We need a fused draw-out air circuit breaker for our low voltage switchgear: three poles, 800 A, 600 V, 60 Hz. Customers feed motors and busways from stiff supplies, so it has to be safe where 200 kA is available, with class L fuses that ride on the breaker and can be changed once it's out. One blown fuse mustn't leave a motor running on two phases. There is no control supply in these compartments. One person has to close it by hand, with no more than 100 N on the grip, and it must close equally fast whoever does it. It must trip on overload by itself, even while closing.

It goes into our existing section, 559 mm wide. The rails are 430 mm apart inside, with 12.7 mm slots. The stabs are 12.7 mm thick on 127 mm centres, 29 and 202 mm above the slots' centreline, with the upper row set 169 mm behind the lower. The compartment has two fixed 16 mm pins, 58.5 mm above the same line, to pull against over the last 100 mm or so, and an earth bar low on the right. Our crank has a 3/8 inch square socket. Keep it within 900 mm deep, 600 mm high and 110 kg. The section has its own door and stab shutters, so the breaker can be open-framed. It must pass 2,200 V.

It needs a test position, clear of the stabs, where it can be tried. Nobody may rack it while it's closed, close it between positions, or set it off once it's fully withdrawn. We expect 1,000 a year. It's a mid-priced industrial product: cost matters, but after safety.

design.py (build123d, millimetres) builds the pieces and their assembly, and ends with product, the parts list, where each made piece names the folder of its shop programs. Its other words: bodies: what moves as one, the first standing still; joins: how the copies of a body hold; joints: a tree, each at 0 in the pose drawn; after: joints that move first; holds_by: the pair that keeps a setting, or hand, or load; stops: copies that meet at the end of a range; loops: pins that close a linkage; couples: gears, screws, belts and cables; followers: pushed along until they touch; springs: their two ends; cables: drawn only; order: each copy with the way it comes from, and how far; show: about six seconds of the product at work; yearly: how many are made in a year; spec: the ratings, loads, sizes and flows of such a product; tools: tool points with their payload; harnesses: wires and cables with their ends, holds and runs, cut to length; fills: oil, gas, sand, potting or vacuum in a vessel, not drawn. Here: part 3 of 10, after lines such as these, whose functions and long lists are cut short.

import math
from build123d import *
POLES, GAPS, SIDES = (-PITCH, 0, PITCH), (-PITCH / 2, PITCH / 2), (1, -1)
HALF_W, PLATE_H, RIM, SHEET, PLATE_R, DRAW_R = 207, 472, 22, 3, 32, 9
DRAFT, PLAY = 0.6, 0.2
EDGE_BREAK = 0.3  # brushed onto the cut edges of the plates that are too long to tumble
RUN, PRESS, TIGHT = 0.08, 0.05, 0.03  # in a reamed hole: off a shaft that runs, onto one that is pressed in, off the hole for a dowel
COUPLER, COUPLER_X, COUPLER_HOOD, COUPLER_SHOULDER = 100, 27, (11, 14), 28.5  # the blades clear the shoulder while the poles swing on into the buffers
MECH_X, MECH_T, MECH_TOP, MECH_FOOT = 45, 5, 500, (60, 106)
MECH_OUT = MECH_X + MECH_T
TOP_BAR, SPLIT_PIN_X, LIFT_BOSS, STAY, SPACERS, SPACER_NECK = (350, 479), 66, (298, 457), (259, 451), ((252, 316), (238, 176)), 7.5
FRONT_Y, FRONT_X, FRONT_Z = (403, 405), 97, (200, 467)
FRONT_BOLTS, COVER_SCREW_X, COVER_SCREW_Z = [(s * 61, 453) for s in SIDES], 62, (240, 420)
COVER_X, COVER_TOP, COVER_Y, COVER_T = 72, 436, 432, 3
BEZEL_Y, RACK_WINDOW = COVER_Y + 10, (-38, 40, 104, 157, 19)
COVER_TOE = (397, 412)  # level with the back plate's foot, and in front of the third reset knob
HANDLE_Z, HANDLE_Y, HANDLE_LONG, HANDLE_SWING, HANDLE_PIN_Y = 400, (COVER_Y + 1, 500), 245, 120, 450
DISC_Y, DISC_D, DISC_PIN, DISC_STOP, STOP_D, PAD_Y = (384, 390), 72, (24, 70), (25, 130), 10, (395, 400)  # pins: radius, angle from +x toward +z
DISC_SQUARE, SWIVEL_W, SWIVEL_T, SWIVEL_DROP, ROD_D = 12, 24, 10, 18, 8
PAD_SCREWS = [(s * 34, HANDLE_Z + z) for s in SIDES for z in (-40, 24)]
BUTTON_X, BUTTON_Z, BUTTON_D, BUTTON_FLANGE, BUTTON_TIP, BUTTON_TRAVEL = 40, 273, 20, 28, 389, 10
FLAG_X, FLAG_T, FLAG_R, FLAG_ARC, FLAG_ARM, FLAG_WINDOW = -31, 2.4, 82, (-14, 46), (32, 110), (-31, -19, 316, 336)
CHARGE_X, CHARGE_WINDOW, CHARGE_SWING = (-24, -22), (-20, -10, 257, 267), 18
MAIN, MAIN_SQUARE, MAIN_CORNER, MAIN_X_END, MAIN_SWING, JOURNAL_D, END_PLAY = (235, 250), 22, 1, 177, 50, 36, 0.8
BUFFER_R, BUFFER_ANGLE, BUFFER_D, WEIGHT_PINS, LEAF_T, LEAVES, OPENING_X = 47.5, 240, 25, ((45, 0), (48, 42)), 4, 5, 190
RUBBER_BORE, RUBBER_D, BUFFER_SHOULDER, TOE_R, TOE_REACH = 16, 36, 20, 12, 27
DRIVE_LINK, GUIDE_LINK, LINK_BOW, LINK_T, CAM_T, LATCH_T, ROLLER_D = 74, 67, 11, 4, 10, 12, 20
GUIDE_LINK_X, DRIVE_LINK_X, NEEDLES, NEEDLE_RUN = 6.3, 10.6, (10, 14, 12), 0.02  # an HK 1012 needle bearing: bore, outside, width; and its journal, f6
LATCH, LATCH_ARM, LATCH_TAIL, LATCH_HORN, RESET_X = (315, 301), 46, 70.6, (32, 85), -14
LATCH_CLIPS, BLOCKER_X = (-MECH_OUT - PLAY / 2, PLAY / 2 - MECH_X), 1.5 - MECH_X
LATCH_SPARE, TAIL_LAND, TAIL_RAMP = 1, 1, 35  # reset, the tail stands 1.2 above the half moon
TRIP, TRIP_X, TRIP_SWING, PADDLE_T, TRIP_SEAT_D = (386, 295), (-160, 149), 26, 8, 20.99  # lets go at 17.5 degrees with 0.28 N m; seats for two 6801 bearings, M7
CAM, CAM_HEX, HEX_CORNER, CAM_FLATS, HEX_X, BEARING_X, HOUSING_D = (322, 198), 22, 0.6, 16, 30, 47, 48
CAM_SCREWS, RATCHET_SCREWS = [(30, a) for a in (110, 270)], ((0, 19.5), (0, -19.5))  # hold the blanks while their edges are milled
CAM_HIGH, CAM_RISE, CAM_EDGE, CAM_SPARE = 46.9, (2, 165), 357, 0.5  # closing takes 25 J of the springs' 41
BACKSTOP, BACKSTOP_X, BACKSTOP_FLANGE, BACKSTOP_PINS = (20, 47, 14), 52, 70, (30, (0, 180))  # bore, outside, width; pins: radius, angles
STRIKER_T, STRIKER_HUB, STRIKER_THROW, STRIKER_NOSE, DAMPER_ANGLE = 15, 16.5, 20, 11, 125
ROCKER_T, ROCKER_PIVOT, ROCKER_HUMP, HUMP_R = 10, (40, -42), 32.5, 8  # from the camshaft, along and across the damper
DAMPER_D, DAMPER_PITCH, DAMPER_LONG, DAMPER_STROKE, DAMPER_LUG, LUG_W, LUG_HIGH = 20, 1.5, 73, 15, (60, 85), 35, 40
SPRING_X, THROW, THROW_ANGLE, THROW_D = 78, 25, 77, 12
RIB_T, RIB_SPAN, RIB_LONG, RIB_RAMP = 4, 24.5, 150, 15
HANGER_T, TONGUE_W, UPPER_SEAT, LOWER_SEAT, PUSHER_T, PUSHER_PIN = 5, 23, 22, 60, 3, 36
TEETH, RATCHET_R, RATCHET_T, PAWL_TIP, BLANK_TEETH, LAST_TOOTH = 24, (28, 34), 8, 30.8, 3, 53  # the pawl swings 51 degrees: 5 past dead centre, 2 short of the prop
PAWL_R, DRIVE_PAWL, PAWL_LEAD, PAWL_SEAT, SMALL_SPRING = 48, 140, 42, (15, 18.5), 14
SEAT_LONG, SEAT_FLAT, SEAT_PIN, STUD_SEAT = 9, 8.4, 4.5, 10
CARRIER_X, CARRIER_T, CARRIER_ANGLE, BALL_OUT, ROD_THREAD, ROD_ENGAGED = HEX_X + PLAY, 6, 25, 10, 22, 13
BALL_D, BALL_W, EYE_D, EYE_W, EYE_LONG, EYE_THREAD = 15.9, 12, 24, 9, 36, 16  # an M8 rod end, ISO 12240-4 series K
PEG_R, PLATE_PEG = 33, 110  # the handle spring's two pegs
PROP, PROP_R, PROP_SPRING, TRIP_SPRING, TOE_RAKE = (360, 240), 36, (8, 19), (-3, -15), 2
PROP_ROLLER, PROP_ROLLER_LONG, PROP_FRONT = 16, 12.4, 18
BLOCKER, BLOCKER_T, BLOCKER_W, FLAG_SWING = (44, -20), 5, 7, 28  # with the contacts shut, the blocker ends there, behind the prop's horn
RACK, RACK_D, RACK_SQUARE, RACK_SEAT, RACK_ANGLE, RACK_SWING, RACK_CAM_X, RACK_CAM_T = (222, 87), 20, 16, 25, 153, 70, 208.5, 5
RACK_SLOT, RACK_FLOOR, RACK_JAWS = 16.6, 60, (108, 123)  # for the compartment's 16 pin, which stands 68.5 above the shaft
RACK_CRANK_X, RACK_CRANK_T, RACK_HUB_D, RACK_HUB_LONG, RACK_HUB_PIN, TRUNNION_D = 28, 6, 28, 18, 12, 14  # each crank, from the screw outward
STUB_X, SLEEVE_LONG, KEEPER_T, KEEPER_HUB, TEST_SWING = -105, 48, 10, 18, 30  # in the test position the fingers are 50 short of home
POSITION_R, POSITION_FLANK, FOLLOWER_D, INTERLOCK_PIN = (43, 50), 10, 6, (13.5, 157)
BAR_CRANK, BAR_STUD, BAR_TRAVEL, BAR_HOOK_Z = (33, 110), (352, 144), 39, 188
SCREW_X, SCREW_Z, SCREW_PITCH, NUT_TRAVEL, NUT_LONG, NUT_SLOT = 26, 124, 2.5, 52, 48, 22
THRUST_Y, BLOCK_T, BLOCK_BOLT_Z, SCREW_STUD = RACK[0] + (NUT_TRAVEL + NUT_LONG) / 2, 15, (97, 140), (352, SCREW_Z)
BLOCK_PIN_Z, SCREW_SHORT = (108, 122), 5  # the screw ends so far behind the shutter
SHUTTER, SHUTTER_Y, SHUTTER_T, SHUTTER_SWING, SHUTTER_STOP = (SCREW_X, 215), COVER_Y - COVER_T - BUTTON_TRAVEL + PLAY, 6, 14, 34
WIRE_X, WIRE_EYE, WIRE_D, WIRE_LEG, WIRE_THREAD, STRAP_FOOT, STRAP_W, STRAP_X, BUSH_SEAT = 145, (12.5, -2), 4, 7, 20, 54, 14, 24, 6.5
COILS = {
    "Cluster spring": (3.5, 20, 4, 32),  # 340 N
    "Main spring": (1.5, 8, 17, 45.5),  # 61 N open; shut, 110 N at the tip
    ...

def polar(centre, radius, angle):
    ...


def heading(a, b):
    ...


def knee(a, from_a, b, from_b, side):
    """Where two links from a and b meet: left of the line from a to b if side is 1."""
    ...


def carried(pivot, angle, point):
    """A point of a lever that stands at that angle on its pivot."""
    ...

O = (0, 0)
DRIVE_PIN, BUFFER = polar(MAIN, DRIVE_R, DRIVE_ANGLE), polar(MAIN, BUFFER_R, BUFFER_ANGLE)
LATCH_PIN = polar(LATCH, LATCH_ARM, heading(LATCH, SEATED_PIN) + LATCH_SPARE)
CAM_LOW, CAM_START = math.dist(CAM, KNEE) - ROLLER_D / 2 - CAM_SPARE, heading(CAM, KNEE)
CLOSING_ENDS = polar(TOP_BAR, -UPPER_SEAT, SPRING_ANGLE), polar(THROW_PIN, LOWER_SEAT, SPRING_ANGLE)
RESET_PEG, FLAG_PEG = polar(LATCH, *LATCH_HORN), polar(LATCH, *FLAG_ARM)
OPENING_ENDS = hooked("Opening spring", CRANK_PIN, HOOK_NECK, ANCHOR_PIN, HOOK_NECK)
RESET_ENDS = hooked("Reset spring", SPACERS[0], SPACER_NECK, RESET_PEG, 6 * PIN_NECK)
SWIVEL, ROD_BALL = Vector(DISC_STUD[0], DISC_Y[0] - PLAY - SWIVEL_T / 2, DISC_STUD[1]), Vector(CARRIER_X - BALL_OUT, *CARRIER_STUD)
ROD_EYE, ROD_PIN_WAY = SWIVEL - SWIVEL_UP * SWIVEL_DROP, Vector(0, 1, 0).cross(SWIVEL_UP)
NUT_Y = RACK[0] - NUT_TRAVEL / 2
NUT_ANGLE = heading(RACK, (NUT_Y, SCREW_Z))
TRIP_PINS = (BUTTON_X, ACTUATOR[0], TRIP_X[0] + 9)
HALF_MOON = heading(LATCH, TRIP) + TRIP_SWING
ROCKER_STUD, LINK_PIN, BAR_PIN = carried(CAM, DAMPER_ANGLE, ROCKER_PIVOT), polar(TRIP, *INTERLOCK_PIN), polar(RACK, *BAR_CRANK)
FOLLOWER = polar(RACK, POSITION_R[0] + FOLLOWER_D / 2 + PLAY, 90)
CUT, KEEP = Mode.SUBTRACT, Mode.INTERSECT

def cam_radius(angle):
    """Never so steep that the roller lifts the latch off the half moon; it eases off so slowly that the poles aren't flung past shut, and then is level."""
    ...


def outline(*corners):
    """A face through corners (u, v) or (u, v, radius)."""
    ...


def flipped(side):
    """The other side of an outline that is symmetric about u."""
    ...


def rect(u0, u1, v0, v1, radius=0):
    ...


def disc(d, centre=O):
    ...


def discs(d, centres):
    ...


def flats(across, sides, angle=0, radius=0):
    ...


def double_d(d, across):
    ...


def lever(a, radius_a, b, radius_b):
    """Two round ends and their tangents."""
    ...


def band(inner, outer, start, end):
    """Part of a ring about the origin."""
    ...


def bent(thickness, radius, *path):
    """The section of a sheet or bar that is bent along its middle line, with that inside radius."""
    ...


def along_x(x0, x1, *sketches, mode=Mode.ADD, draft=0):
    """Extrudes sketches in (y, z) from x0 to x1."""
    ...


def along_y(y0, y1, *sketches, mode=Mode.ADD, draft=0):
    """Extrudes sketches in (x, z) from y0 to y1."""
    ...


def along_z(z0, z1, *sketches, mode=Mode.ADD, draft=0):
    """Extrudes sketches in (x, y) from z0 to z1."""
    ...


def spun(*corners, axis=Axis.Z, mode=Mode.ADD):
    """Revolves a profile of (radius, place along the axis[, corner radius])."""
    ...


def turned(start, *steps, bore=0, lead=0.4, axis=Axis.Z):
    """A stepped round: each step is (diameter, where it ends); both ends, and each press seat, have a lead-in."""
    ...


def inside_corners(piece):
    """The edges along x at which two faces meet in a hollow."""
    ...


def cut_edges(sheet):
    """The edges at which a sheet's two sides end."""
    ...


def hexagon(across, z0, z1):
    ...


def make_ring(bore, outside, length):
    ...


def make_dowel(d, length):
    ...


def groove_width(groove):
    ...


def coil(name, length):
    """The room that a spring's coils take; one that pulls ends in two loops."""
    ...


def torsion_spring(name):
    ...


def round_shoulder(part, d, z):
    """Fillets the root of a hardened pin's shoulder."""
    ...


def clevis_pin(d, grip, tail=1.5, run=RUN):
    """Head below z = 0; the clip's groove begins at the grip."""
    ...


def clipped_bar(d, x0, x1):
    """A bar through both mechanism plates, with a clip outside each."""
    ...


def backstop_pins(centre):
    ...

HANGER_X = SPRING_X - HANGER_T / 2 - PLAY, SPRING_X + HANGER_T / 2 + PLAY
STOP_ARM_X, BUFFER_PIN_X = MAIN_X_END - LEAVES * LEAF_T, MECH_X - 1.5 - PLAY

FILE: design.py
def make_buffer_bar():
    """Its ends take 2.3 kN each as the breaker opens; the two cross pins lie where it doesn't stretch."""
    with BuildPart() as part:
        turned(-MAIN_X_END, (RUBBER_BORE, -STOP_ARM_X), (BUFFER_SHOULDER, 2 - STOP_ARM_X), (BUFFER_D - RUN, STOP_ARM_X - 2), (BUFFER_SHOULDER, STOP_ARM_X), (RUBBER_BORE, MAIN_X_END), axis=Axis.X)
        along_y(-BUFFER_D / 2, BUFFER_D / 2, *discs(3, [(s * BUFFER_PIN_X, 0) for s in SIDES]), mode=CUT)
    return part.part


def make_buffer():
    """Takes 5 J at each opening, within a third of its wall."""
    return make_ring(RUBBER_BORE, RUBBER_D, LEAVES * LEAF_T)


def make_opening_spring():
    return coil("Opening spring", math.dist(*OPENING_ENDS))


# ---------------------------------------------------------------- toggle, latch and trip shaft
def make_toggle_link():
    with BuildPart() as part:
        along_x(0, LINK_T, lever(O, 9.5, (GUIDE_LINK, 0), 9.5))
        along_x(0, LINK_T, *discs(10, [O, (GUIDE_LINK, 0)]), mode=CUT)
    return part.part


def make_drive_link():
    """Bowed round the main shaft."""
    with BuildPart() as part:
        with BuildSketch(Plane.YZ):
            SlotArc(Edge.make_three_point_arc(O, (DRIVE_LINK / 2, LINK_BOW), (DRIVE_LINK, 0)), 19)
        extrude(amount=LINK_T, dir=LEFT)
        along_x(0, LINK_T, *discs(10, [O, (DRIVE_LINK, 0)]), mode=CUT)
    return part.part


def make_cam_roller():
    """It runs on needles, so that the cam's drag can't hold the latch, and keeps the guide links 1.2 clear of each side of the cam."""
    half = GUIDE_LINK_X - PLAY / 2
    with BuildPart() as part:
        turned(-half, (ROLLER_D, half), bore=NEEDLES[1] - NEEDLE_RUN)
    return part.part


KNEE_GRIP, GUIDE_GRIP, COUPLER_GRIP, FRAME_GRIP = (2 * x + PLAY for x in (DRIVE_LINK_X + LINK_T, GUIDE_LINK_X + LINK_T, COUPLER_X, MECH_OUT))


def make_knee_pin():
    return clevis_pin(10, KNEE_GRIP, run=NEEDLE_RUN)


def make_guide_pin():
    return clevis_pin(10, GUIDE_GRIP)


def make_coupler_pin():
    return clevis_pin(10, COUPLER_GRIP)


def latch_bar(d):
    """Clipped on both sides of the right plate; it ends flush with the left one, past which the closing springs swing."""
    (outer, inner), groove = LATCH_CLIPS, groove_width(d - 2)
    with BuildPart() as part:
        turned(-MECH_OUT - 3, (d - RUN, outer - groove), (d - 2, outer), (d - RUN, inner), (d - 2, inner + groove), (d - RUN, MECH_OUT), axis=Axis.X)
    return part.part


def make_latch_stop():
    return latch_bar(10)


def make_latch_shaft():
    return latch_bar(12)


def make_drive_pin():
    """Its tail works the position flag's link."""
    return clevis_pin(10, KNEE_GRIP, 22)


def make_latch_lever():
    """Anchors the toggle's guide links while its tail lies on the trip shaft's half moon. Coming back, the tail's ramp turns the half moon aside by its rim."""
    eye, horn, half = polar(O, LATCH_ARM, heading(LATCH, LATCH_PIN)), polar(O, *LATCH_HORN), LATCH_T / 2
    ramp = LATCH_TAIL - (8 - TAIL_LAND) * math.tan(math.radians(TAIL_RAMP))
    with BuildPart() as part:
        along_x(-half, half, Rot(0, 0, LATCH_SPARE) * outline((0, -12), (58, 0, 10), (LATCH_TAIL, 0), (LATCH_TAIL, TAIL_LAND, 1), (ramp, 8, 1), (0, 8)))
        along_x(-half, half, lever(O, 13, eye, 8.5), lever(O, 11, horn, 6.5))
        fillet(inside_corners(part.part), 3.5)
        along_x(-half, half, disc(12), disc(10, eye), disc(6, horn), mode=CUT)
    return part.part


def make_latch_spacer():
    return make_ring(12.4, 16, MECH_X - LATCH_T / 2 - PLAY)


def make_reset_spring():
    return coil("Reset spring", math.dist(*RESET_ENDS))

def make_position_flag():
    """With the contacts open, its finger holds the close blocker down."""
    peg, ends, finger = polar(O, *FLAG_ARM), (BLOCKER_X + BLOCKER_T + PLAY, -LATCH_T / 2 - PLAY), carried(O, BLOCKER[1] - FLAG_SWING, (16, BLOCKER_W / 2 + 2))
    with BuildPart() as part:
        for end in ends:
            along_x(FLAG_X, end, disc(17), draft=DRAFT)
        along_x(FLAG_X, FLAG_X + FLAG_T, lever(O, 7, peg, 5), lever(O, 7, polar(O, FLAG_R - 4.5, FLAG_ARC[1] - 3), 4), lever(O, 7, finger, 3.5), draft=DRAFT)
        along_x(FLAG_X, 2 - MECH_X, disc(4, finger), draft=DRAFT)
        along_x(FLAG_X, FLAG_X + 6, disc(8.4, peg), draft=DRAFT)
        loft([Plane.YZ.offset(x) * band(FLAG_R - FLAG_T + less, FLAG_R - less, FLAG_ARC[0] + less, FLAG_ARC[1] - less) for x, less in ((FLAG_X, 0), (FLAG_WINDOW[1], 0.2))])
        for end in ends:
            along_x(FLAG_X, end, disc(12.1), draft=-DRAFT, mode=CUT)
        along_x(FLAG_X, FLAG_X + 6, disc(4, peg), draft=DRAFT, mode=CUT)
    return part.part


def make_close_blocker():
    """Once the contacts are shut and the button is let go, its heavy tail lifts its nose behind the prop's horn: a closed breaker can't be closed again."""
    with BuildPart() as part:
        along_x(0, BLOCKER_T, rect(0, BLOCKER[0], -BLOCKER_W / 2, BLOCKER_W / 2, 1), lever(O, 11, polar(O, 28, 180 - BLOCKER[1]), 12))
        along_x(0, BLOCKER_T, disc(12.2), mode=CUT)
    return part.part


def make_flag_link():
    eye = (round(math.dist(DRIVE_PIN, FLAG_PEG), 1), 0)
    with BuildPart() as part:
        along_x(0, 2, disc(16), disc(10, eye), rect(0, eye[0], -3, 3))
        along_x(0, 2, disc(10.1), disc(4.2, eye), mode=CUT)
    return part.part


def make_trip_shaft():
    with BuildPart() as part:
        clipped_bar(12, *TRIP_X)
        along_x(-LATCH_T / 2 - 2, LATCH_T / 2 + 2, outline(*(carried(O, HALF_MOON, p) for p in ((0, -8), (0, 8), (-8, 8), (-8, -8)))), mode=CUT)  # the half moon
        along_y(-6, 6, *discs(3, [(x, 0) for x in TRIP_PINS]), mode=CUT)
        along_z(-6, 6, disc(3, (WIRE_X, 0)), mode=CUT)
    return part.part


def paddle_hub(cross_hole):
    along_x(-PADDLE_T / 2, PADDLE_T / 2, disc(20))
    along_x(-PADDLE_T / 2, PADDLE_T / 2, disc(12), mode=CUT)
    cross_hole(-12, 12, disc(3), mode=CUT)


def make_trip_paddle():
    with BuildPart() as part:
        along_x(-PADDLE_T / 2, PADDLE_T / 2, rect(-3, 3, -29, 0, 2))
        paddle_hub(along_y)
    return part.part


def make_lockout_paddle():
    with BuildPart() as part:
        along_x(-PADDLE_T / 2, PADDLE_T / 2, lever(O, 9, WIRE_EYE, 5))
        along_x(-PADDLE_T / 2, PADDLE_T / 2, disc(3 - TIGHT, WIRE_EYE), mode=CUT)
        paddle_hub(along_z)
    return part.part


def make_interlock_cam():
    """The interlock link turns it, and holds the breaker tripped between the racking positions."""
    with BuildPart() as part:
        turned(-9, (36, -5), (20, 4), bore=12, axis=Axis.X)
        along_x(-9, -5, rect(10.5, 20, -20, 20), disc(4, polar(O, *INTERLOCK_PIN)), mode=CUT)
        along_y(-10, 10, disc(3), mode=CUT)
    return part.part


# ---------------------------------------------------------------- camshaft and closing spring
CRANK_WEB_X, JOURNAL_X, BACKSTOP_END = (BEARING_X + 14, BEARING_X + 24), CARRIER_X + CARRIER_T + PLAY, BACKSTOP_X + BACKSTOP[2]
STRIKER_X = BACKSTOP_END + PLAY, BACKSTOP_END + PLAY + STRIKER_T
DAMPER_X = -sum(STRIKER_X) / 2
ROCKER_SEAT = -DAMPER_X - MECH_OUT - ROCKER_T / 2 - PLAY
ROCKER_GRIP = ROCKER_SEAT + ROCKER_T + 2 * PLAY
PUSHER_X = HANGER_X[0] - PUSHER_T - PLAY, HANGER_X[1] + PUSHER_T + PLAY


def cam_hexagon(radius=0):
    return flats(CAM_HEX + RUN, 6, radius=radius)


def make_camshaft():
    end = CRANK_WEB_X[1] - PLAY
    with BuildPart() as part:
        turned(-STRIKER_X[1] - 2, (20 - TIGHT, -BACKSTOP_END), (20.02, -HEX_X), (CAM_HEX - RUN, JOURNAL_X), (20, end), axis=Axis.X)  # seats for the CSK 20 backstop, n6, and a 6004 bearing
        along_x(-HEX_X, HEX_X, flats(CAM_HEX, 6, radius=HEX_CORNER))
        along_x(BEARING_X + 12, end, *(rect(-11, 11, s * CAM_FLATS / 2, s * 11) for s in SIDES), mode=CUT)
        along_y(-10, 10, disc(4, (sum(CRANK_WEB_X) / 2, 0)), mode=CUT)
        along_z(-10, 10, disc(6, (DAMPER_X, 0)), mode=CUT)
    return part.part


CAM_FOOT = polar(O, CAM_LOW, CAM_START)
CAM_NOTCH, CAM_LIP, NOTCH_R = polar(CAM_FOOT, ROLLER_D / 2 + 1.5, CAM_START), polar(O, CAM_HIGH, CAM_START + CAM_EDGE), ROLLER_D / 2 + 1.5
CAM_THROAT = knee(CAM_NOTCH, NOTCH_R, CAM_LIP, math.sqrt(math.dist(CAM_NOTCH, CAM_LIP) ** 2 - NOTCH_R**2), -1)


def make_closing_cam():
    """Its dwell keeps the contacts shut while the camshaft swings on and the springs are charged again; tripped, the roller drops into the notch."""
    def rim(a0, a1, steps):
        return [Vector(polar(O, cam_radius(a), CAM_START + a)) for a in (a0 + (a1 - a0) * k / steps for k in range(steps + 1))]

    rise = Edge.make_spline(rim(*CAM_RISE, 40), [Vector(polar(O, 1, CAM_START + a + 90)) for a in CAM_RISE], scale=False)
    low, dwell = (Edge.make_three_point_arc(*rim(*ends, 2)) for ends in ((0, CAM_RISE[0]), (CAM_RISE[1], CAM_EDGE)))
    notch = Edge.make_line(CAM_LIP, CAM_THROAT), Edge.make_three_point_arc(CAM_THROAT, polar(CAM_NOTCH, NOTCH_R, CAM_START - 120), CAM_FOOT)
    with BuildPart() as part:
        along_x(-CAM_T / 2, CAM_T / 2, Face(Wire([low, rise, dwell, *notch])))
        fillet(part.edges().filter_by(Axis.X).sort_by_distance((0, *CAM_LIP))[0], 1)
        along_x(-CAM_T / 2, CAM_T / 2, cam_hexagon(HEX_CORNER), *discs(6.6, [polar(O, r, CAM_START + a) for r, a in CAM_SCREWS]), mode=CUT)
    return part.part


def make_cam_spacer():
    return make_ring(25.6, 30, HEX_X - RATCHET_T - CAM_T / 2)


def make_long_collar():
    return make_ring(20.2, 26, BACKSTOP_X - HEX_X)


def make_short_collar():
    return make_ring(20.2, 26, BEARING_X - JOURNAL_X)


def make_bearing_housing():
    with BuildPart() as part:
        turned(MECH_X, (HOUSING_D + PRESS, MECH_OUT), (56, BEARING_X + 13), bore=37)
        along_z(BEARING_X, BEARING_X + 13, disc(41.98), mode=CUT)  # 6004 bearing, N7
    return part.part


def make_backstop_housing():
    """Its sprag bearing holds the springs between strokes, and where the camshaft's swing ends after closing, without a drop."""
    with BuildPart() as part:
        turned(MECH_X, (HOUSING_D + PRESS, MECH_OUT), (BACKSTOP_FLANGE, BACKSTOP_END), bore=40)
        along_z(BACKSTOP_X, BACKSTOP_END, disc(BACKSTOP[1] - 0.02), mode=CUT)  # CSK 20, N6
        along_z(MECH_OUT, BACKSTOP_END, *discs(5, backstop_pins(O)), mode=CUT)
    return part.part


def make_damper_striker():
    """Pinned to the camshaft's end; its nose meets the rocker as the springs reach their longest."""
    with BuildPart() as part:
        along_x(-STRIKER_T / 2, STRIKER_T / 2, lever(O, STRIKER_HUB, (STRIKER_THROW, 0), STRIKER_NOSE))
        along_x(-STRIKER_T / 2, STRIKER_T / 2, disc(20), mode=CUT)
        along_z(-20, 20, disc(6), mode=CUT)
    return part.part


def make_damper_rocker():
    """About the camshaft, with the damper along +y. It takes the striker's rub, and its hump pushes the damper's rod straight in."""
    face, hump = STRIKER_HUB, (ROCKER_HUMP, 0)
    with BuildPart() as part:
        along_x(-ROCKER_T / 2, ROCKER_T / 2, outline((face, 26, 2), (face + 8, 26, 4), (ROCKER_HUMP + 2, 4), (ROCKER_HUMP + 2, -20, 20), ROCKER_PIVOT, (ROCKER_PIVOT[0] - 9, ROCKER_PIVOT[1] - 2), (face, -2, 10)), disc(20, ROCKER_PIVOT), disc(2 * HUMP_R, hump))
        fillet(inside_corners(part.part), 4)
        along_x(-ROCKER_T / 2, ROCKER_T / 2, disc(10, ROCKER_PIVOT), mode=CUT)
    return part.part


def make_rocker_stud():
    groove = ROCKER_GRIP + groove_width(8)
    with BuildPart() as part:
        turned(1 - MECH_T, (12, 0), (18, ROCKER_SEAT), (10 - RUN, ROCKER_GRIP), (8, groove), (10 - RUN, groove + 2))
    return part.part


def make_damper_lug():
    """Stands on the right plate, with the damper along +y."""
    with BuildPart() as part:
        along_y(*DAMPER_LUG, rect(-MECH_OUT - LUG_HIGH, -MECH_OUT, -LUG_W / 2, LUG_W / 2))
        along_y(*DAMPER_LUG, disc(DAMPER_D, (DAMPER_X, 0)), mode=CUT)
    return part.part


def make_damper_case():
    """A shock absorber: it takes what closing leaves over, so that the camshaft stops with the springs discharged. At the handle's pace it only gives way."""
    with BuildPart() as part:
        turned(DAMPER_STROKE, (DAMPER_D, DAMPER_STROKE + DAMPER_LONG), lead=1)
        along_z(DAMPER_STROKE, 3 * DAMPER_STROKE, disc(6.05), mode=CUT)
    return part.part


def make_damper_rod():
    return make_dowel(6, 2 * DAMPER_STROKE)


def make_damper_nut():
    with BuildPart() as part:
        hexagon(27, 0, 6)
        along_z(0, 6, disc(DAMPER_D), mode=CUT)
    return part.part


def make_spring_crank():
    throw = polar(O, THROW, THROW_ANGLE)
    with BuildPart() as part:
        along_x(*CRANK_WEB_X, lever(O, 18, throw, 14))
        along_x(BEARING_X + 12, CRANK_WEB_X[0], disc(26))
        along_x(BEARING_X + 12, CRANK_WEB_X[1], double_d(20 + RUN, CAM_FLATS + RUN), disc(15, throw), mode=CUT)
        along_y(-20, 20, disc(4, (sum(CRANK_WEB_X) / 2, 0)), mode=CUT)
    return part.part


def make_crank_pin():
    seat, journal, groove = (15 + PRESS, PUSHER_X[0] - 0.3), THROW_D - RUN, THROW_D - 2
    with BuildPart() as part:
        turned(CRANK_WEB_X[0], seat, (journal, PUSHER_X[1]), (groove, PUSHER_X[1] + groove_width(groove)), (journal, PUSHER_X[1] + 4))
        round_shoulder(part, journal, seat[1])
    return part.part


def make_spring_hanger(brushed=True):
    """Hangs by its eye, the origin, from the top bar. The springs press on its shoulders, and the crank pin runs in the slot of its tongue."""
    span, half = round(math.dist(CAM, TOP_BAR)), TONGUE_W / 2
    side = (-15, 10, 10), (8, 33, 5), (UPPER_SEAT, 33, 2), (UPPER_SEAT, half, 1), (span + THROW + 13, half, 9)
    with BuildPart() as part:
        along_x(-HANGER_T / 2, HANGER_T / 2, outline(*side, *flipped(side)))
        if brushed:
            chamfer(cut_edges(part.part), EDGE_BREAK)
        along_x(-HANGER_T / 2, HANGER_T / 2, disc(16), mode=CUT)
        along_x(-HANGER_T / 2, HANGER_T / 2, lever((span - THROW - PUSHER_PIN - 1, 0), THROW_D / 2 + 0.1, (span + THROW + 1.5, 0), THROW_D / 2 + 0.1), mode=CUT)
    return part.part


def make_hanger_rib():
    """One is welded to each side of the hanger's tongue: they centre the springs, which then pass plate and support by 1.2 at the least."""
    start, end, foot, crest = UPPER_SEAT, UPPER_SEAT + RIB_LONG, HANGER_T / 2, RIB_SPAN / 2
    with BuildPart() as part:
        along_z(-RIB_T / 2, RIB_T / 2, outline((foot, start), (crest, start, 2), (crest, end - RIB_RAMP, 20), (foot + RIB_T, end, 2), (foot, end)))
    return part.part


def make_spring_pusher():
    """One on each side of the hanger's tongue carries the springs' washer on the crank pin."""
    half, seat = TONGUE_W / 2, LOWER_SEAT - PUSHER_T
    side = (-12, half, 10), (seat - 25, half, 10), (seat - 6, 23, 4), (seat, 23, 1), (seat, half), (seat + 18, half, 4)
    with BuildPart() as part:
        along_x(0, PUSHER_T, outline(*side, *flipped(side)))
        along_x(0, PUSHER_T, *discs(THROW_D, [O, (PUSHER_PIN, 0)]), mode=CUT)
    return part.part


def make_seat_washer():
    thick, wide = (PUSHER_X[1] - PUSHER_X[0]) / 2 - 0.1, TONGUE_W / 2 + 0.1
    with BuildPart() as part:
        along_z(-PUSHER_T, 0, disc(COILS["Outer closing spring"][1]))
        along_z(-PUSHER_T, 0, rect(-thick, thick, -wide, wide), mode=CUT)
    return part.part


def make_outer_closing_spring():
    return coil("Outer closing spring", math.dist(*CLOSING_ENDS))


def make_inner_closing_spring():
    return coil("Inner closing spring", math.dist(*CLOSING_ENDS))


# ---------------------------------------------------------------- charging ratchet and closing prop
def make_ratchet_wheel(ground=0.1):
    """Three teeth are left uncut: once the springs are charged the pawl idles on that land, and the handle can't force the prop."""
    (root, tip), pitch = RATCHET_R, 360 / TEETH
    teeth = [DRIVE_PAWL - PAWL_LEAD - LAST_TOOTH + pitch * k for k in range(BLANK_TEETH + 1, TEETH + 1)]
    land = teeth[-1] + pitch - 1 - 360, teeth[0]
    corners = [p for a in teeth for p in (polar(O, tip, a - 1), polar(O, tip, a), (*polar(O, root, a), 1.3))]
    with BuildPart() as part:
        along_x(ground, RATCHET_T - ground, outline(polar(O, tip, land[0]), *corners[1:]), band(root, tip, *land))
        along_x(0, RATCHET_T, cam_hexagon(HEX_CORNER), *discs(6.6, RATCHET_SCREWS), mode=CUT)
    return part.part


PAWL_WHEEL, PAWL_FACE = (0, -PAWL_R), 90.1 - PAWL_LEAD
PAWL_NOSE = polar(PAWL_WHEEL, PAWL_TIP, PAWL_FACE)
PAWL_LIFT = heading(O, knee(O, math.hypot(*PAWL_NOSE), PAWL_WHEEL, RATCHET_R[1] + 0.05, 1)) - heading(O, PAWL_NOSE)


def make_pawl():
    """The wheel's centre lies straight below its pivot; its belly rests on the tooth behind the one that it pushes."""
    back = [carried(O, -PAWL_LIFT, (u, PAWL_SEAT[1] - SMALL_SPRING - 3)) for u in (22, 7.5)]
    tip, crest = PAWL_NOSE, polar(PAWL_WHEEL, RATCHET_R[1] + 0.03, PAWL_FACE + 360 / TEETH - 1.1)
    with BuildPart() as part:
        along_x(0, RATCHET_T, outline((-7.5, 7.5, 7.5), (-7.5, -9, 7.5), (*polar(crest, 5, heading(tip, crest)), 3.5), tip, polar(PAWL_WHEEL, RATCHET_R[1] + 4, PAWL_FACE), (*back[0], 2), (*back[1], 3), (5, 7.5, 3)))
        along_x(0, RATCHET_T, disc(8), mode=CUT)
    return part.part


def make_pawl_carrier():
    """An M8 bolt clamps the rod end's ball to it; the rod's 550 N don't open that joint."""
    stud, ball = polar(O, PAWL_R, DRIVE_PAWL), polar(O, PAWL_R, CARRIER_ANGLE)
    seat = carried(stud, DRIVE_PAWL - 90, PAWL_SEAT)
    with BuildPart() as part:
        along_x(0, CARRIER_T, lever(O, 18, ball, 11), lever(O, 17, stud, 11), lever(stud, 9, seat, 7))
        along_x(0, CARRIER_T, disc(CAM_HEX), disc(STUD_SEAT, stud), disc(6, seat), disc(ROD_D, ball), disc(3, polar(O, PEG_R, CARRIER_ANGLE)), mode=CUT)
    return part.part


def make_handle_spring():
    """Brings the carrier, and with it the handle, back after each stroke."""
    return torsion_spring("Handle spring")


PAWL_GRIP, PROP_GRIP = RATCHET_T + 2 * PLAY, CHARGE_X[1] + MECH_X + PLAY


def pivot_stud(wall, grip):
    """Pressed through a wall up to its head; the clip's groove begins at the grip."""
    groove = grip + groove_width(6)
    with BuildPart() as part:
        turned(-wall - 2, (14, -wall), (STUD_SEAT + PRESS, -0.4), (8 - RUN, grip), (6, groove), (8 - RUN, groove + 1.5))
        round_shoulder(part, 8, -0.4)
    return part.part


def make_pawl_stud():
    return pivot_stud(CARRIER_T, PAWL_GRIP)


def make_prop_stud():
    return pivot_stud(MECH_T, PROP_GRIP)


def make_spring_seat():
    """A stud with a flat, toward its +x, on which a spring stands round a pin."""
    with BuildPart() as part:
        turned(-MECH_T, (6 + PRESS, 0), (10, SEAT_LONG))
        along_z(SEAT_LONG - SEAT_FLAT, SEAT_LONG, rect(3, 6, -6, 6), mode=CUT)
        along_x(-6, 6, disc(4, (0, SEAT_LONG - SEAT_PIN)), mode=CUT)
    return part.part


def make_trip_spring():
    return coil("Trip spring", SMALL_SPRING)


def make_return_spring():
    return coil("Return spring", SMALL_SPRING)


def make_prop_arm():
    with BuildPart() as part:
        along_x(0, RATCHET_T, lever(O, 19, (PROP_R, 0), 10))
        along_x(0, RATCHET_T, cam_hexagon(), disc(8, (PROP_R, 0)), mode=CUT)
    return part.part


def make_prop_roller():
    with BuildPart() as part:
        turned(0, (PROP_ROLLER, PROP_ROLLER_LONG), bore=8.1)
    return part.part


def make_roller_pin():
    grip = PROP_ROLLER_LONG + PLAY + 0.5
    with BuildPart() as part:
        turned(-RATCHET_T, (8 + TIGHT, grip), (12, grip + 1.3))
        round_shoulder(part, 8, grip)
    return part.part


def make_closing_prop():
    """Its toe, square to the pivot, holds the charged camshaft just past dead centre; the close button pushes its tail, unless the breaker is closed."""
    face, top, (back, spring_z) = BUTTON_TIP - PROP[0], BUTTON_Z - PROP[1] + 6, PROP_SPRING
    edge, heel = (carried((CAM[0] + PROP_R - PROP[0], CAM[1] - PROP[1]), -TOE_RAKE, (u, -PROP_ROLLER / 2)) for u in (-4, PROP_ROLLER / 2 + 1.3))
    horn = [carried((LATCH[0] - PROP[0], LATCH[1] - PROP[1]), BLOCKER[1], (BLOCKER[0] + 1, v)) for v in (-4.5, 4.5)]
    tail = (back, spring_z - 6, 3), (back, top - 3, 3), (*horn[0], 0.5), (*horn[1], 0.5), (face, top, 2), (face, 18, 6)
    with BuildPart() as part:
        along_x(0, RATCHET_T, disc(20), outline(edge, (*heel, 2.6), (heel[0], -20, 10), (-4, 0), *tail, (PROP_FRONT, 2, 10), (PROP_FRONT, edge[1] - 10, 3), (-4, edge[1] - 10, 2)))
        fillet(inside_corners(part.part), 3)
        along_x(0, RATCHET_T, disc(8), mode=CUT)
    return part.part


def make_charge_flag():
    """The prop arm lifts its tab behind the window while the springs are charged; let go, it falls against the front plate."""
    (x0, x1), arm_end = CHARGE_X, (CAM[0] + PROP_R, CAM[1])
    tail = heading(PROP, arm_end) + math.degrees(math.asin(17 / math.dist(PROP, arm_end))) - CHARGE_SWING / 2
    with BuildPart() as part:
        along_x(x0, x1, lever(O, 7, polar(O, 44, tail), 7), lever(O, 8, (26, 16.5), 5.5))
        along_z(11, 22, bent(x1 - x0, x1 - x0, ((x0 + x1) / 2, 26), ((x0 + x1) / 2, 39.05), (CHARGE_WINDOW[1], 39.05)))
        along_x(x0, x1, disc(8.2), mode=CUT)
    return part.part


def make_flag_spacer():
    return make_ring(8.2, 14, CHARGE_X[0] + MECH_X - RATCHET_T - 3 * PLAY)


def make_rod_end_ball():
    with BuildPart() as part:
        Sphere(BALL_D / 2)
        along_z(-BALL_W / 2, BALL_W / 2, disc(EYE_D), mode=KEEP)
        along_z(-BALL_W / 2, BALL_W / 2, disc(ROD_D), mode=CUT)
    return part.part


def make_rod_end():
    with BuildPart() as part:
        turned(EYE_D / 2 - 1.2, (12.5, EYE_LONG - 5), (16, EYE_LONG), lead=1.5, axis=Axis.X)
        along_z(-EYE_W / 2, EYE_W / 2, disc(EYE_D))
        Sphere(BALL_D / 2 + TIGHT, mode=CUT)
        along_x(EYE_LONG - EYE_THREAD, EYE_LONG, disc(ROD_D), mode=CUT)
    return part.part


def make_charging_rod():
    """From the centre of the ball on the carrier to its eye in the swivel block."""
    span = round((ROD_EYE - ROD_BALL).length, 2)
    with BuildPart() as part:
        turned(EYE_LONG - ROD_ENGAGED, (ROD_D, span + 6))
        along_x(-ROD_D, ROD_D, disc(4.1, (0, span)), mode=CUT)
    return part.part


# ---------------------------------------------------------------- front plate, escutcheon and handle
SHUTTER_STUDS, HANDLE_STOP = (SHUTTER, polar(SHUTTER, SHUTTER_STOP, 180)), polar((0, HANDLE_Z), *DISC_STOP)


def make_front_plate():
    with BuildPart() as part:
        along_y(*FRONT_Y, rect(-FRONT_X, FRONT_X, *FRONT_Z, 4))
        along_y(*FRONT_Y, disc(23, (0, HANDLE_Z)), *discs(6.6, FRONT_BOLTS), *discs(5.5, PAD_SCREWS), disc(10.5, HANDLE_STOP), *discs(4.6, [(s * COVER_SCREW_X, z) for s in SIDES for z in COVER_SCREW_Z]), mode=CUT)
        along_y(*FRONT_Y, *discs(8.3, [(s * BUTTON_X, BUTTON_Z) for s in SIDES]), rect(*FLAG_WINDOW, 2), rect(*CHARGE_WINDOW, 2), *discs(6, SHUTTER_STUDS), mode=CUT)
    return part.part


def pad_plate(rear, front, screw_hole):
    with BuildPart() as part:
        along_y(rear, front, rect(-44, 44, HANDLE_Z - 50, HANDLE_Z + 50, 2))
        along_y(rear, front, disc(22, (0, HANDLE_Z)), *discs(screw_hole, PAD_SCREWS), disc(10.2, HANDLE_STOP), mode=CUT)
    return part.part


def make_handle_pad():
    return pad_plate(*PAD_Y, 5)


def make_pad_spacer():
    return pad_plate(PAD_Y[1], FRONT_Y[0], 5.5)


def make_handle_stop():
    """Bolted through pad and front plate; 300 N on the handle put 2600 N on it."""
    with BuildPart() as part:
        turned(DISC_Y[0], (STOP_D, DISC_Y[1] + 0.5), (21, PAD_Y[0]), (10, FRONT_Y[1] + 11), axis=Axis.Y)
    return part.part


def make_handle_bush():
    with BuildPart() as part:
        turned(DISC_Y[1] + PLAY, (28, PAD_Y[0]), (22 + PRESS, FRONT_Y[0]), (21.8, HANDLE_Y[0] - PLAY), bore=16, axis=Axis.Y)
    return part.part


def make_handle_shaft():
    with BuildPart() as part:
        turned(DISC_Y[0], (16 - RUN, HANDLE_PIN_Y + 15), axis=Axis.Y)
        along_y(*DISC_Y, (disc(20) - flats(DISC_SQUARE + PRESS, 4, 45)).face(), mode=CUT)
        along_x(-9, 9, disc(6, (HANDLE_PIN_Y, 0)), mode=CUT)
    return part.part


def make_handle_disc():
    """The crank of the charging rod, pressed onto the shaft's square; its slot ends the stroke."""
    (radius, angle), half = DISC_STOP, STOP_D / 2 + PLAY
    with BuildPart() as part:
        along_y(*DISC_Y, disc(DISC_D))
        along_y(*DISC_Y, band(radius - half, radius + half, angle + 0.4, angle + HANDLE_SWING - 0.4), *discs(2 * half, [polar(O, radius, angle + a) for a in (0.4, HANDLE_SWING - 0.4)]), mode=CUT)
        along_y(*DISC_Y, flats(DISC_SQUARE, 4, 45), disc(8, polar(O, *DISC_PIN)), mode=CUT)
    return part.part


def make_swivel_stud():
    grip = SWIVEL_T + 2 * PLAY
    with BuildPart() as part:
        turned(DISC_Y[0] - DISC_Y[1], (8 + PRESS, 0), (10 - RUN, grip), (15, grip + 2))
    return part.part


def make_swivel_block():
    """Turns on the disc's stud; the charging rod is pinned into its fork."""
    foot, fork = -SWIVEL_DROP - 6, ROD_D / 2 + PLAY
    with BuildPart() as part:
        along_y(-SWIVEL_T / 2, SWIVEL_T / 2, rect(-SWIVEL_W / 2, SWIVEL_W / 2, foot, 10, 1))
        along_y(-SWIVEL_T / 2, SWIVEL_T / 2, disc(10), rect(-fork, fork, foot - 5, 8 - SWIVEL_DROP, 1), mode=CUT)
        along_x(-SWIVEL_W / 2, SWIVEL_W / 2, disc(4 - TIGHT, (0, -SWIVEL_DROP)), mode=CUT)
    return part.part


def make_charging_handle():
    rear, front = HANDLE_Y
    rows = [(0, 20, 470, 498), (-30, 18, 470, 496), (-100, 15, 470, 495), (-170, 14, 472, 494), (-220, 15, 474, 494), (-HANDLE_LONG, 16, 471, 494)]  # z, half width, y from, to
    with BuildPart() as part:
        spun((0, rear), (23, rear, 1), (23, front, 5), (0, front), axis=Axis.Y)
        loft([Plane.XY.offset(z) * rect(-half, half, y0, y1, 6) for z, half, y0, y1 in rows])
        along_y(469, 487, outline((-11, -32, 5), (-8, -160, 5), (8, -160, 5), (11, -32, 5)), mode=CUT, draft=2)
        fillet(part.faces(Select.LAST).filter_by(Plane.XZ).sort_by_distance((0, 487, -95))[0].edges(), 2)
        spun((0, rear), (8, rear), (8, HANDLE_PIN_Y + 17), (7.75, HANDLE_PIN_Y + 17), (0, HANDLE_PIN_Y + 21.65), axis=Axis.Y, mode=CUT)
        along_x(-24, 24, disc(6, (HANDLE_PIN_Y, 0)), mode=CUT)
    return part.part


def escutcheon_body(wall):
    """The escutcheon's outside, or the room inside a wall; below the front plate it slopes back."""
    rear = COVER_TOE[0] - 6
    with BuildPart(mode=Mode.PRIVATE) as body:
        along_y(rear, COVER_Y + 6, rect(wall - COVER_X - 0.5, COVER_X + 0.5 - wall, wall, COVER_TOP - wall, 11 - wall), draft=1)
        along_x(-80, 80, outline((COVER_TOE[1] - wall, 0), (COVER_Y - wall, FRONT_Z[0] - 4, 100), (COVER_Y - wall, 440), (440, 440), (440, 0)), mode=CUT)
        fillet([e for e in body.edges() if e.bounding_box().min.Y > rear + 5 and (abs(e.center().X) > 40 or not 20 < e.center().Z < 420)], 7 - wall)
        along_y(411, BEZEL_Y - wall, rect(wall - 56, 56 - wall, 91 + wall, 196 - wall, 20 - wall), draft=8)  # the bezel round the racking screw
        fillet(body.edges(Select.NEW), 3 + wall)
        fillet(body.faces().sort_by(Axis.Y)[-1].edges(), 5 - wall)
        along_y(COVER_Y, rear - 1, rect(-56 - wall, 56 + wall, 15 - wall, 80 + wall, 9 + wall), draft=1, mode=CUT)  # the lower window, walled all round
        fillet([e for e in body.edges(Select.NEW) if e.center().Y > rear + 5], 4.5 - wall)
    return body.part


def behind_escutcheon():
    """What lies behind its rim, seen from the side."""
    below = polar((FRONT_Y[1], FRONT_Z[0] - 1), 240, heading((FRONT_Y[1], FRONT_Z[0] - 1), (COVER_TOE[0], 0)))
    return outline(below, (FRONT_Y[1], FRONT_Z[0] - 1), (FRONT_Y[1], 480), (340, 480), (340, below[1]))


def screw_boss(wall, end, d, hole):
    """Stands along y behind a wall, and is cored down to it."""
    slope = (wall - end) * math.tan(math.radians(DRAFT))
    with BuildPart(mode=Mode.PRIVATE) as boss:
        spun((0, wall + 0.5), (0, wall), (hole / 2 - slope, wall, 0.7), (hole / 2, end), (d / 2, end), (d / 2 + slope, wall, 0.8), (d / 2 + 1.5, wall), (d / 2 + 1.5, wall + 0.5), axis=Axis.Y)
    return boss.part


def make_escutcheon():
    screws = [(s * COVER_SCREW_X, z) for s in SIDES for z in COVER_SCREW_Z]
    outside, inside, boss = escutcheon_body(0), escutcheon_body(COVER_T), screw_boss(COVER_Y - COVER_T, FRONT_Y[1], 8.5, 3.7)
    with BuildPart() as part:
        add(outside)
        add(inside, mode=CUT)
        along_x(-80, 80, behind_escutcheon(), mode=CUT)
        add([Pos(x, 0, z) * boss for x, z in screws])
        along_y(BEZEL_Y - COVER_T - 1, BEZEL_Y + 1, rect(*RACK_WINDOW), mode=CUT)  # the racking crank goes in here
        along_y(FRONT_Y[1], COVER_Y, disc(23, (0, HANDLE_Z)), *discs(BUTTON_D + 1, [(s * BUTTON_X, BUTTON_Z) for s in SIDES]), rect(*FLAG_WINDOW, 2), rect(*CHARGE_WINDOW, 2), mode=CUT)
    return part.part


def make_push_button():
    stop, flange, face = FRONT_Y[1] + BUTTON_TRAVEL, COVER_Y - COVER_T, COVER_Y + BUTTON_TRAVEL
    rim, cap = BUTTON_FLANGE / 2, BUTTON_D / 2
    with BuildPart() as part:
        spun((0, face - 2.4), (2.25, face - 2.4, 0.6), (2.5, stop), (3.6, stop), (3.85, face - 2.4, 0.6), (cap - 2.2, face - 2.4, 0.8), (cap - 2, flange - 2, 2), (rim - 2.2, flange - 2, 0.6), (rim - 2, stop),
             (rim, stop), (rim - 0.2, flange, 0.5), (cap, flange, 0.5), (cap - 0.2, face, 2.8), (0, face), axis=Axis.Y)
    return part.part


def make_button_stem():
    stop = FRONT_Y[1] + BUTTON_TRAVEL
    with BuildPart() as part:
        spun((0, BUTTON_TIP), (4, BUTTON_TIP, 3.5), (4, stop), (2.5, stop), (2.5, stop + 4.5), (2.1, stop + 8), (0, stop + 8), axis=Axis.Y)
    return part.part

# ---------------------------------------------------------------- racking
RACK_PINS_X, RACK_PINS_ANGLE = [SCREW_X + s * (RACK_CRANK_X + RACK_HUB_PIN) for s in SIDES], NUT_ANGLE + 90
LINK_X, BAR_GRIP = TRIP_X[0] - PLAY - SHEET, SHEET + 2 * PLAY
POSITION_X, LINK_KEEPER_X, BAR_CRANK_X = TRIP_X[0] + KEEPER_T / 2, LINK_X - PLAY - 1.5, BAR_GRIP - MECH_X + KEEPER_T / 2
SHAFT_PINS, STUB_PINS = [*((6, x) for x in (*RACK_PINS_X, STUB_X + RACK_HUB_PIN)), (4, BAR_CRANK_X)], [(6, STUB_X - RACK_HUB_PIN), (4, POSITION_X), (3, LINK_KEEPER_X)]  # size and place
RACK_PIN_LONG = {6: RACK_HUB_D, 4: 2 * KEEPER_HUB, 3: 30}


def cam_square(x0, x1):
    along_x(x0, x1, (disc(2 * RACK_D) - flats(RACK_SQUARE, 4, 45)).face(), mode=CUT)


def shaft_pin_holes(pins):
    for d, x in pins:
        extrude(Plane(origin=(x, 0, 0), z_dir=(0, *polar(O, 1, RACK_PINS_ANGLE - RACK_ANGLE))) * disc(d), RACK_D, both=True, mode=CUT)


def make_racking_shaft():
    end = RACK_CAM_X + RACK_CAM_T
    with BuildPart() as part:
        turned(STUB_X + PLAY, (RACK_D - RUN, end), axis=Axis.X)
        cam_square(RACK_CAM_X, end)
        shaft_pin_holes(SHAFT_PINS)
    return part.part


def make_racking_stub():
    """Carries the right cam, which is welded on flush, and goes in from its own side."""
    end = RACK_CAM_X + RACK_CAM_T
    with BuildPart() as part:
        turned(-end, (RACK_D - RUN, STUB_X), axis=Axis.X)
        cam_square(-RACK_CAM_X, -end)
        shaft_pin_holes(STUB_PINS)
    return part.part


def make_shaft_sleeve():
    with BuildPart() as part:
        turned(-SLEEVE_LONG / 2, (RACK_HUB_D, SLEEVE_LONG / 2), bore=RACK_D, axis=Axis.X)
        along_z(-RACK_HUB_D / 2, RACK_HUB_D / 2, *discs(6, [(s * RACK_HUB_PIN, 0) for s in SIDES]), mode=CUT)
    return part.part


def pinned_hub():
    along_x(-KEEPER_T / 2, KEEPER_T / 2, disc(RACK_D), mode=CUT)
    extrude(Plane(origin=(0, 0, 0), z_dir=(0, *polar(O, 1, RACK_PINS_ANGLE))) * disc(4), 2 * KEEPER_HUB, both=True, mode=CUT)


def make_position_cam():
    """Its notches let the interlock link down when the breaker is racked out, in test and connected; between them it is held tripped."""
    (low, high), flat = POSITION_R, 3.5
    out, test, home = (90 + swing for swing in (0, TEST_SWING, RACK_SWING))
    lobes = [(*polar(O, radius, angle), 1.5) for a, b in ((out, test), (test, home))
             for radius, angle in ((low, a + flat), (high, a + POSITION_FLANK), (high, (a + b) / 2), (high, b - POSITION_FLANK), (low, b - flat))]
    with BuildPart() as part:
        along_x(-KEEPER_T / 2, KEEPER_T / 2, disc(2 * KEEPER_HUB), outline(O, (*polar(O, low, out - 8), 2), *lobes, (*polar(O, low, home + 8), 2)))
        pinned_hub()
    return part.part


def make_interlock_link():
    """Its slot rides on the racking shaft, its pin on the position cam; its eye turns the trip shaft."""
    (y, z), lift = RACK, POSITION_R[1] - POSITION_R[0] + 3
    slot = (y, z + 1), (y, z - lift)
    with BuildPart() as part:
        along_x(0, SHEET, bent(14, 10, RACK, (y, 166), (LINK_PIN[0] - 60, 166), LINK_PIN), disc(16, LINK_PIN), lever(slot[0], 16, slot[1], 16))
        along_x(0, SHEET, lever(slot[0], RACK_D / 2 + 0.1, slot[1], RACK_D / 2 + 0.1), disc(4.2, LINK_PIN), disc(FOLLOWER_D - TIGHT, FOLLOWER), mode=CUT)
    return part.part


def make_blocking_crank():
    eye = polar(O, *BAR_CRANK)
    with BuildPart() as part:
        along_x(-KEEPER_T / 2, KEEPER_T / 2, lever(O, KEEPER_HUB, eye, 8))
        along_x(-KEEPER_T / 2, KEEPER_T / 2, disc(6 - TIGHT, eye), mode=CUT)
        pinned_hub()
    return part.part


def make_blocking_bar():
    """Racked out, its hook stands before the prop's toe: a breaker that is off its rails can't let its springs go. By the test position it has moved clear."""
    (y, z), face = BAR_STUD, PROP[0] + PROP_FRONT + 0.5
    slot = (y + 1, z), (y - BAR_TRAVEL, z)
    with BuildPart() as part:
        along_x(0, SHEET, bent(9, 4, BAR_PIN, (BAR_PIN[0] + 22, z), (face + 4.5, z), (face + 4.5, BAR_HOOK_Z)), disc(14, BAR_PIN), lever(slot[0], 8, slot[1], 8))
        along_x(0, SHEET, disc(6.2, BAR_PIN), lever(slot[0], 4.1, slot[1], 4.1), mode=CUT)
    return part.part


def make_bar_stud():
    return pivot_stud(MECH_T, BAR_GRIP)


def make_racking_cam():
    """Pushed in, the breaker stops with the short jaw's end on the compartment's pin. Cranked, the long jaw picks the pin up, and the slot draws the breaker 104 onto the stabs."""
    (short, long), half = RACK_JAWS, RACK_SLOT / 2
    with BuildPart() as part:
        along_x(0, RACK_CAM_T, outline((-30, -30, 30), (short, -30, 3), (short, -half, 3), (RACK_FLOOR, -half, half), (RACK_FLOOR, half, half), (long, half, 2), (long, 30, 6), (-30, 30, 30)))
        along_x(0, RACK_CAM_T, (disc(RACK_D + 0.1) & flats(RACK_SQUARE + PLAY, 4, 45)).face(), disc(7, (41, 0)), mode=CUT)
    return part.part


def make_racking_bush():
    with BuildPart() as part:
        turned(HALF_W - SHEET - 5, (32, HALF_W - SHEET), (RACK_SEAT + PRESS, RACK_CAM_X - PLAY), bore=RACK_D)
    return part.part


def make_racking_crank():
    near, far = (SCREW_Z - RACK[1] - 1, 0), (round(math.dist(RACK, (NUT_Y, SCREW_Z)) + 1), 0)
    with BuildPart() as part:
        along_x(0, RACK_CRANK_T, lever(O, 21, far, 13))
        along_x(0, RACK_CRANK_T, disc(RACK_HUB_D + PLAY), lever(near, (TRUNNION_D + PLAY) / 2, far, (TRUNNION_D + PLAY) / 2), mode=CUT)
    return part.part


def make_crank_hub():  # pinned, not welded, to the shaft, which must pass through the frames
    with BuildPart() as part:
        turned(0, (RACK_HUB_D, RACK_HUB_LONG), bore=RACK_D, axis=Axis.X)
        along_z(-RACK_HUB_D / 2, RACK_HUB_D / 2, disc(6, (RACK_HUB_PIN, 0)), mode=CUT)
    return part.part


TRUNNION_CLIP = RACK_CRANK_X + RACK_CRANK_T + PLAY


def make_racking_nut():
    groove = TRUNNION_CLIP + groove_width(TRUNNION_D - 2)
    with BuildPart() as part:
        turned(0, (20, RACK_CRANK_X - PLAY), (TRUNNION_D, TRUNNION_CLIP), (TRUNNION_D - 2, groove), (TRUNNION_D, groove + 2), axis=Axis.X)
        mirror(about=Plane.YZ)
        along_y(-NUT_LONG / 2, NUT_LONG / 2, rect(-13, 13, -13, 13))
        along_y(-NUT_LONG / 2, NUT_LONG / 2, disc(20), mode=CUT)
    return part.part


SCREW_TAIL, COLLAR_Y, SQUARE_Y = NUT_Y - NUT_LONG / 2, THRUST_Y + BLOCK_T + PLAY + 8, SHUTTER_Y - SCREW_SHORT - 16


def make_racking_screw():
    """M20, with a 3/8 inch square for the racking crank."""
    with BuildPart() as part:
        turned(SCREW_TAIL, (20, THRUST_Y), (14 - RUN, SHUTTER_Y - SCREW_SHORT), axis=Axis.Y)
        along_y(SQUARE_Y, SHUTTER_Y, (disc(16) - rect(-4.75, 4.75, -4.75, 4.75, 1)).face(), mode=CUT)
        along_y(SCREW_TAIL, SCREW_TAIL + 22, disc(8), mode=CUT)
        along_z(-8, 8, disc(5, (0, COLLAR_Y)), mode=CUT)
    return part.part


def make_screw_block():
    """Takes the racking screw's thrust, as a beam from plate to plate: its studs and pins are in shear."""
    left, right = ((low - 7, high + 7) for low, high in (BLOCK_BOLT_Z, BLOCK_PIN_Z))
    with BuildPart() as part:
        along_y(0, BLOCK_T, outline((MECH_X, left[0]), (MECH_X, left[1]), (14, left[1], 10), (-MECH_X, right[1]), (-MECH_X, right[0]), (14, left[0], 10)))
        along_y(0, BLOCK_T, disc(14, (SCREW_X, SCREW_Z)), mode=CUT)
        along_x(MECH_X - 12, MECH_X, *discs(6, [(BLOCK_T / 2, z) for z in BLOCK_BOLT_Z]), mode=CUT)
        along_x(-MECH_X, 17 - MECH_X, *discs(5, [(BLOCK_T / 2, z) for z in BLOCK_PIN_Z]), mode=CUT)
    return part.part


def make_screw_stud():
    """Pressed into the left plate; the racking screw's front end runs in its cross hole."""
    with BuildPart() as part:
        turned(SCREW_X - 12, (21.8, MECH_X - 1), (22 + PRESS, MECH_OUT), (36, MECH_OUT + 3), axis=Axis.X)
        along_y(-11, 11, disc(14, (SCREW_X, 0)), mode=CUT)
    return part.part


def make_screw_collar():
    with BuildPart() as part:
        turned(-8, (22, 8), bore=14, axis=Axis.Y)
        along_z(-12, 12, disc(5), mode=CUT)
    return part.part


def make_racking_shutter():
    """Hangs before the racking screw. Its tail passes the trip button's flange only when that is pushed in, and then keeps it there."""
    button = BUTTON_X - SHUTTER[0], BUTTON_Z - SHUTTER[1]
    reach = math.hypot(*button) - BUTTON_D / 2 - 0.3
    corner = heading(O, knee(O, reach, button, BUTTON_FLANGE / 2 + 0.3, 1))
    slot = 180.3, 180 + SHUTTER_SWING - 0.3
    with BuildPart() as part:
        along_y(0, SHUTTER_T, outline((12, -106, 6), (12, 0, 10), polar(O, reach - 8, corner), polar(O, reach - 8, corner + 18), (-14, 11, 6), (-44, 11, 6), (-44, -106, 6)), band(reach - 10, reach, corner, corner + 18))
        along_y(0, SHUTTER_T, disc(8.2), disc(5, (2, -78)), band(SHUTTER_STOP - 4.2, SHUTTER_STOP + 4.2, *slot), *discs(8.4, [polar(O, SHUTTER_STOP, a) for a in slot]), mode=CUT)
    return part.part
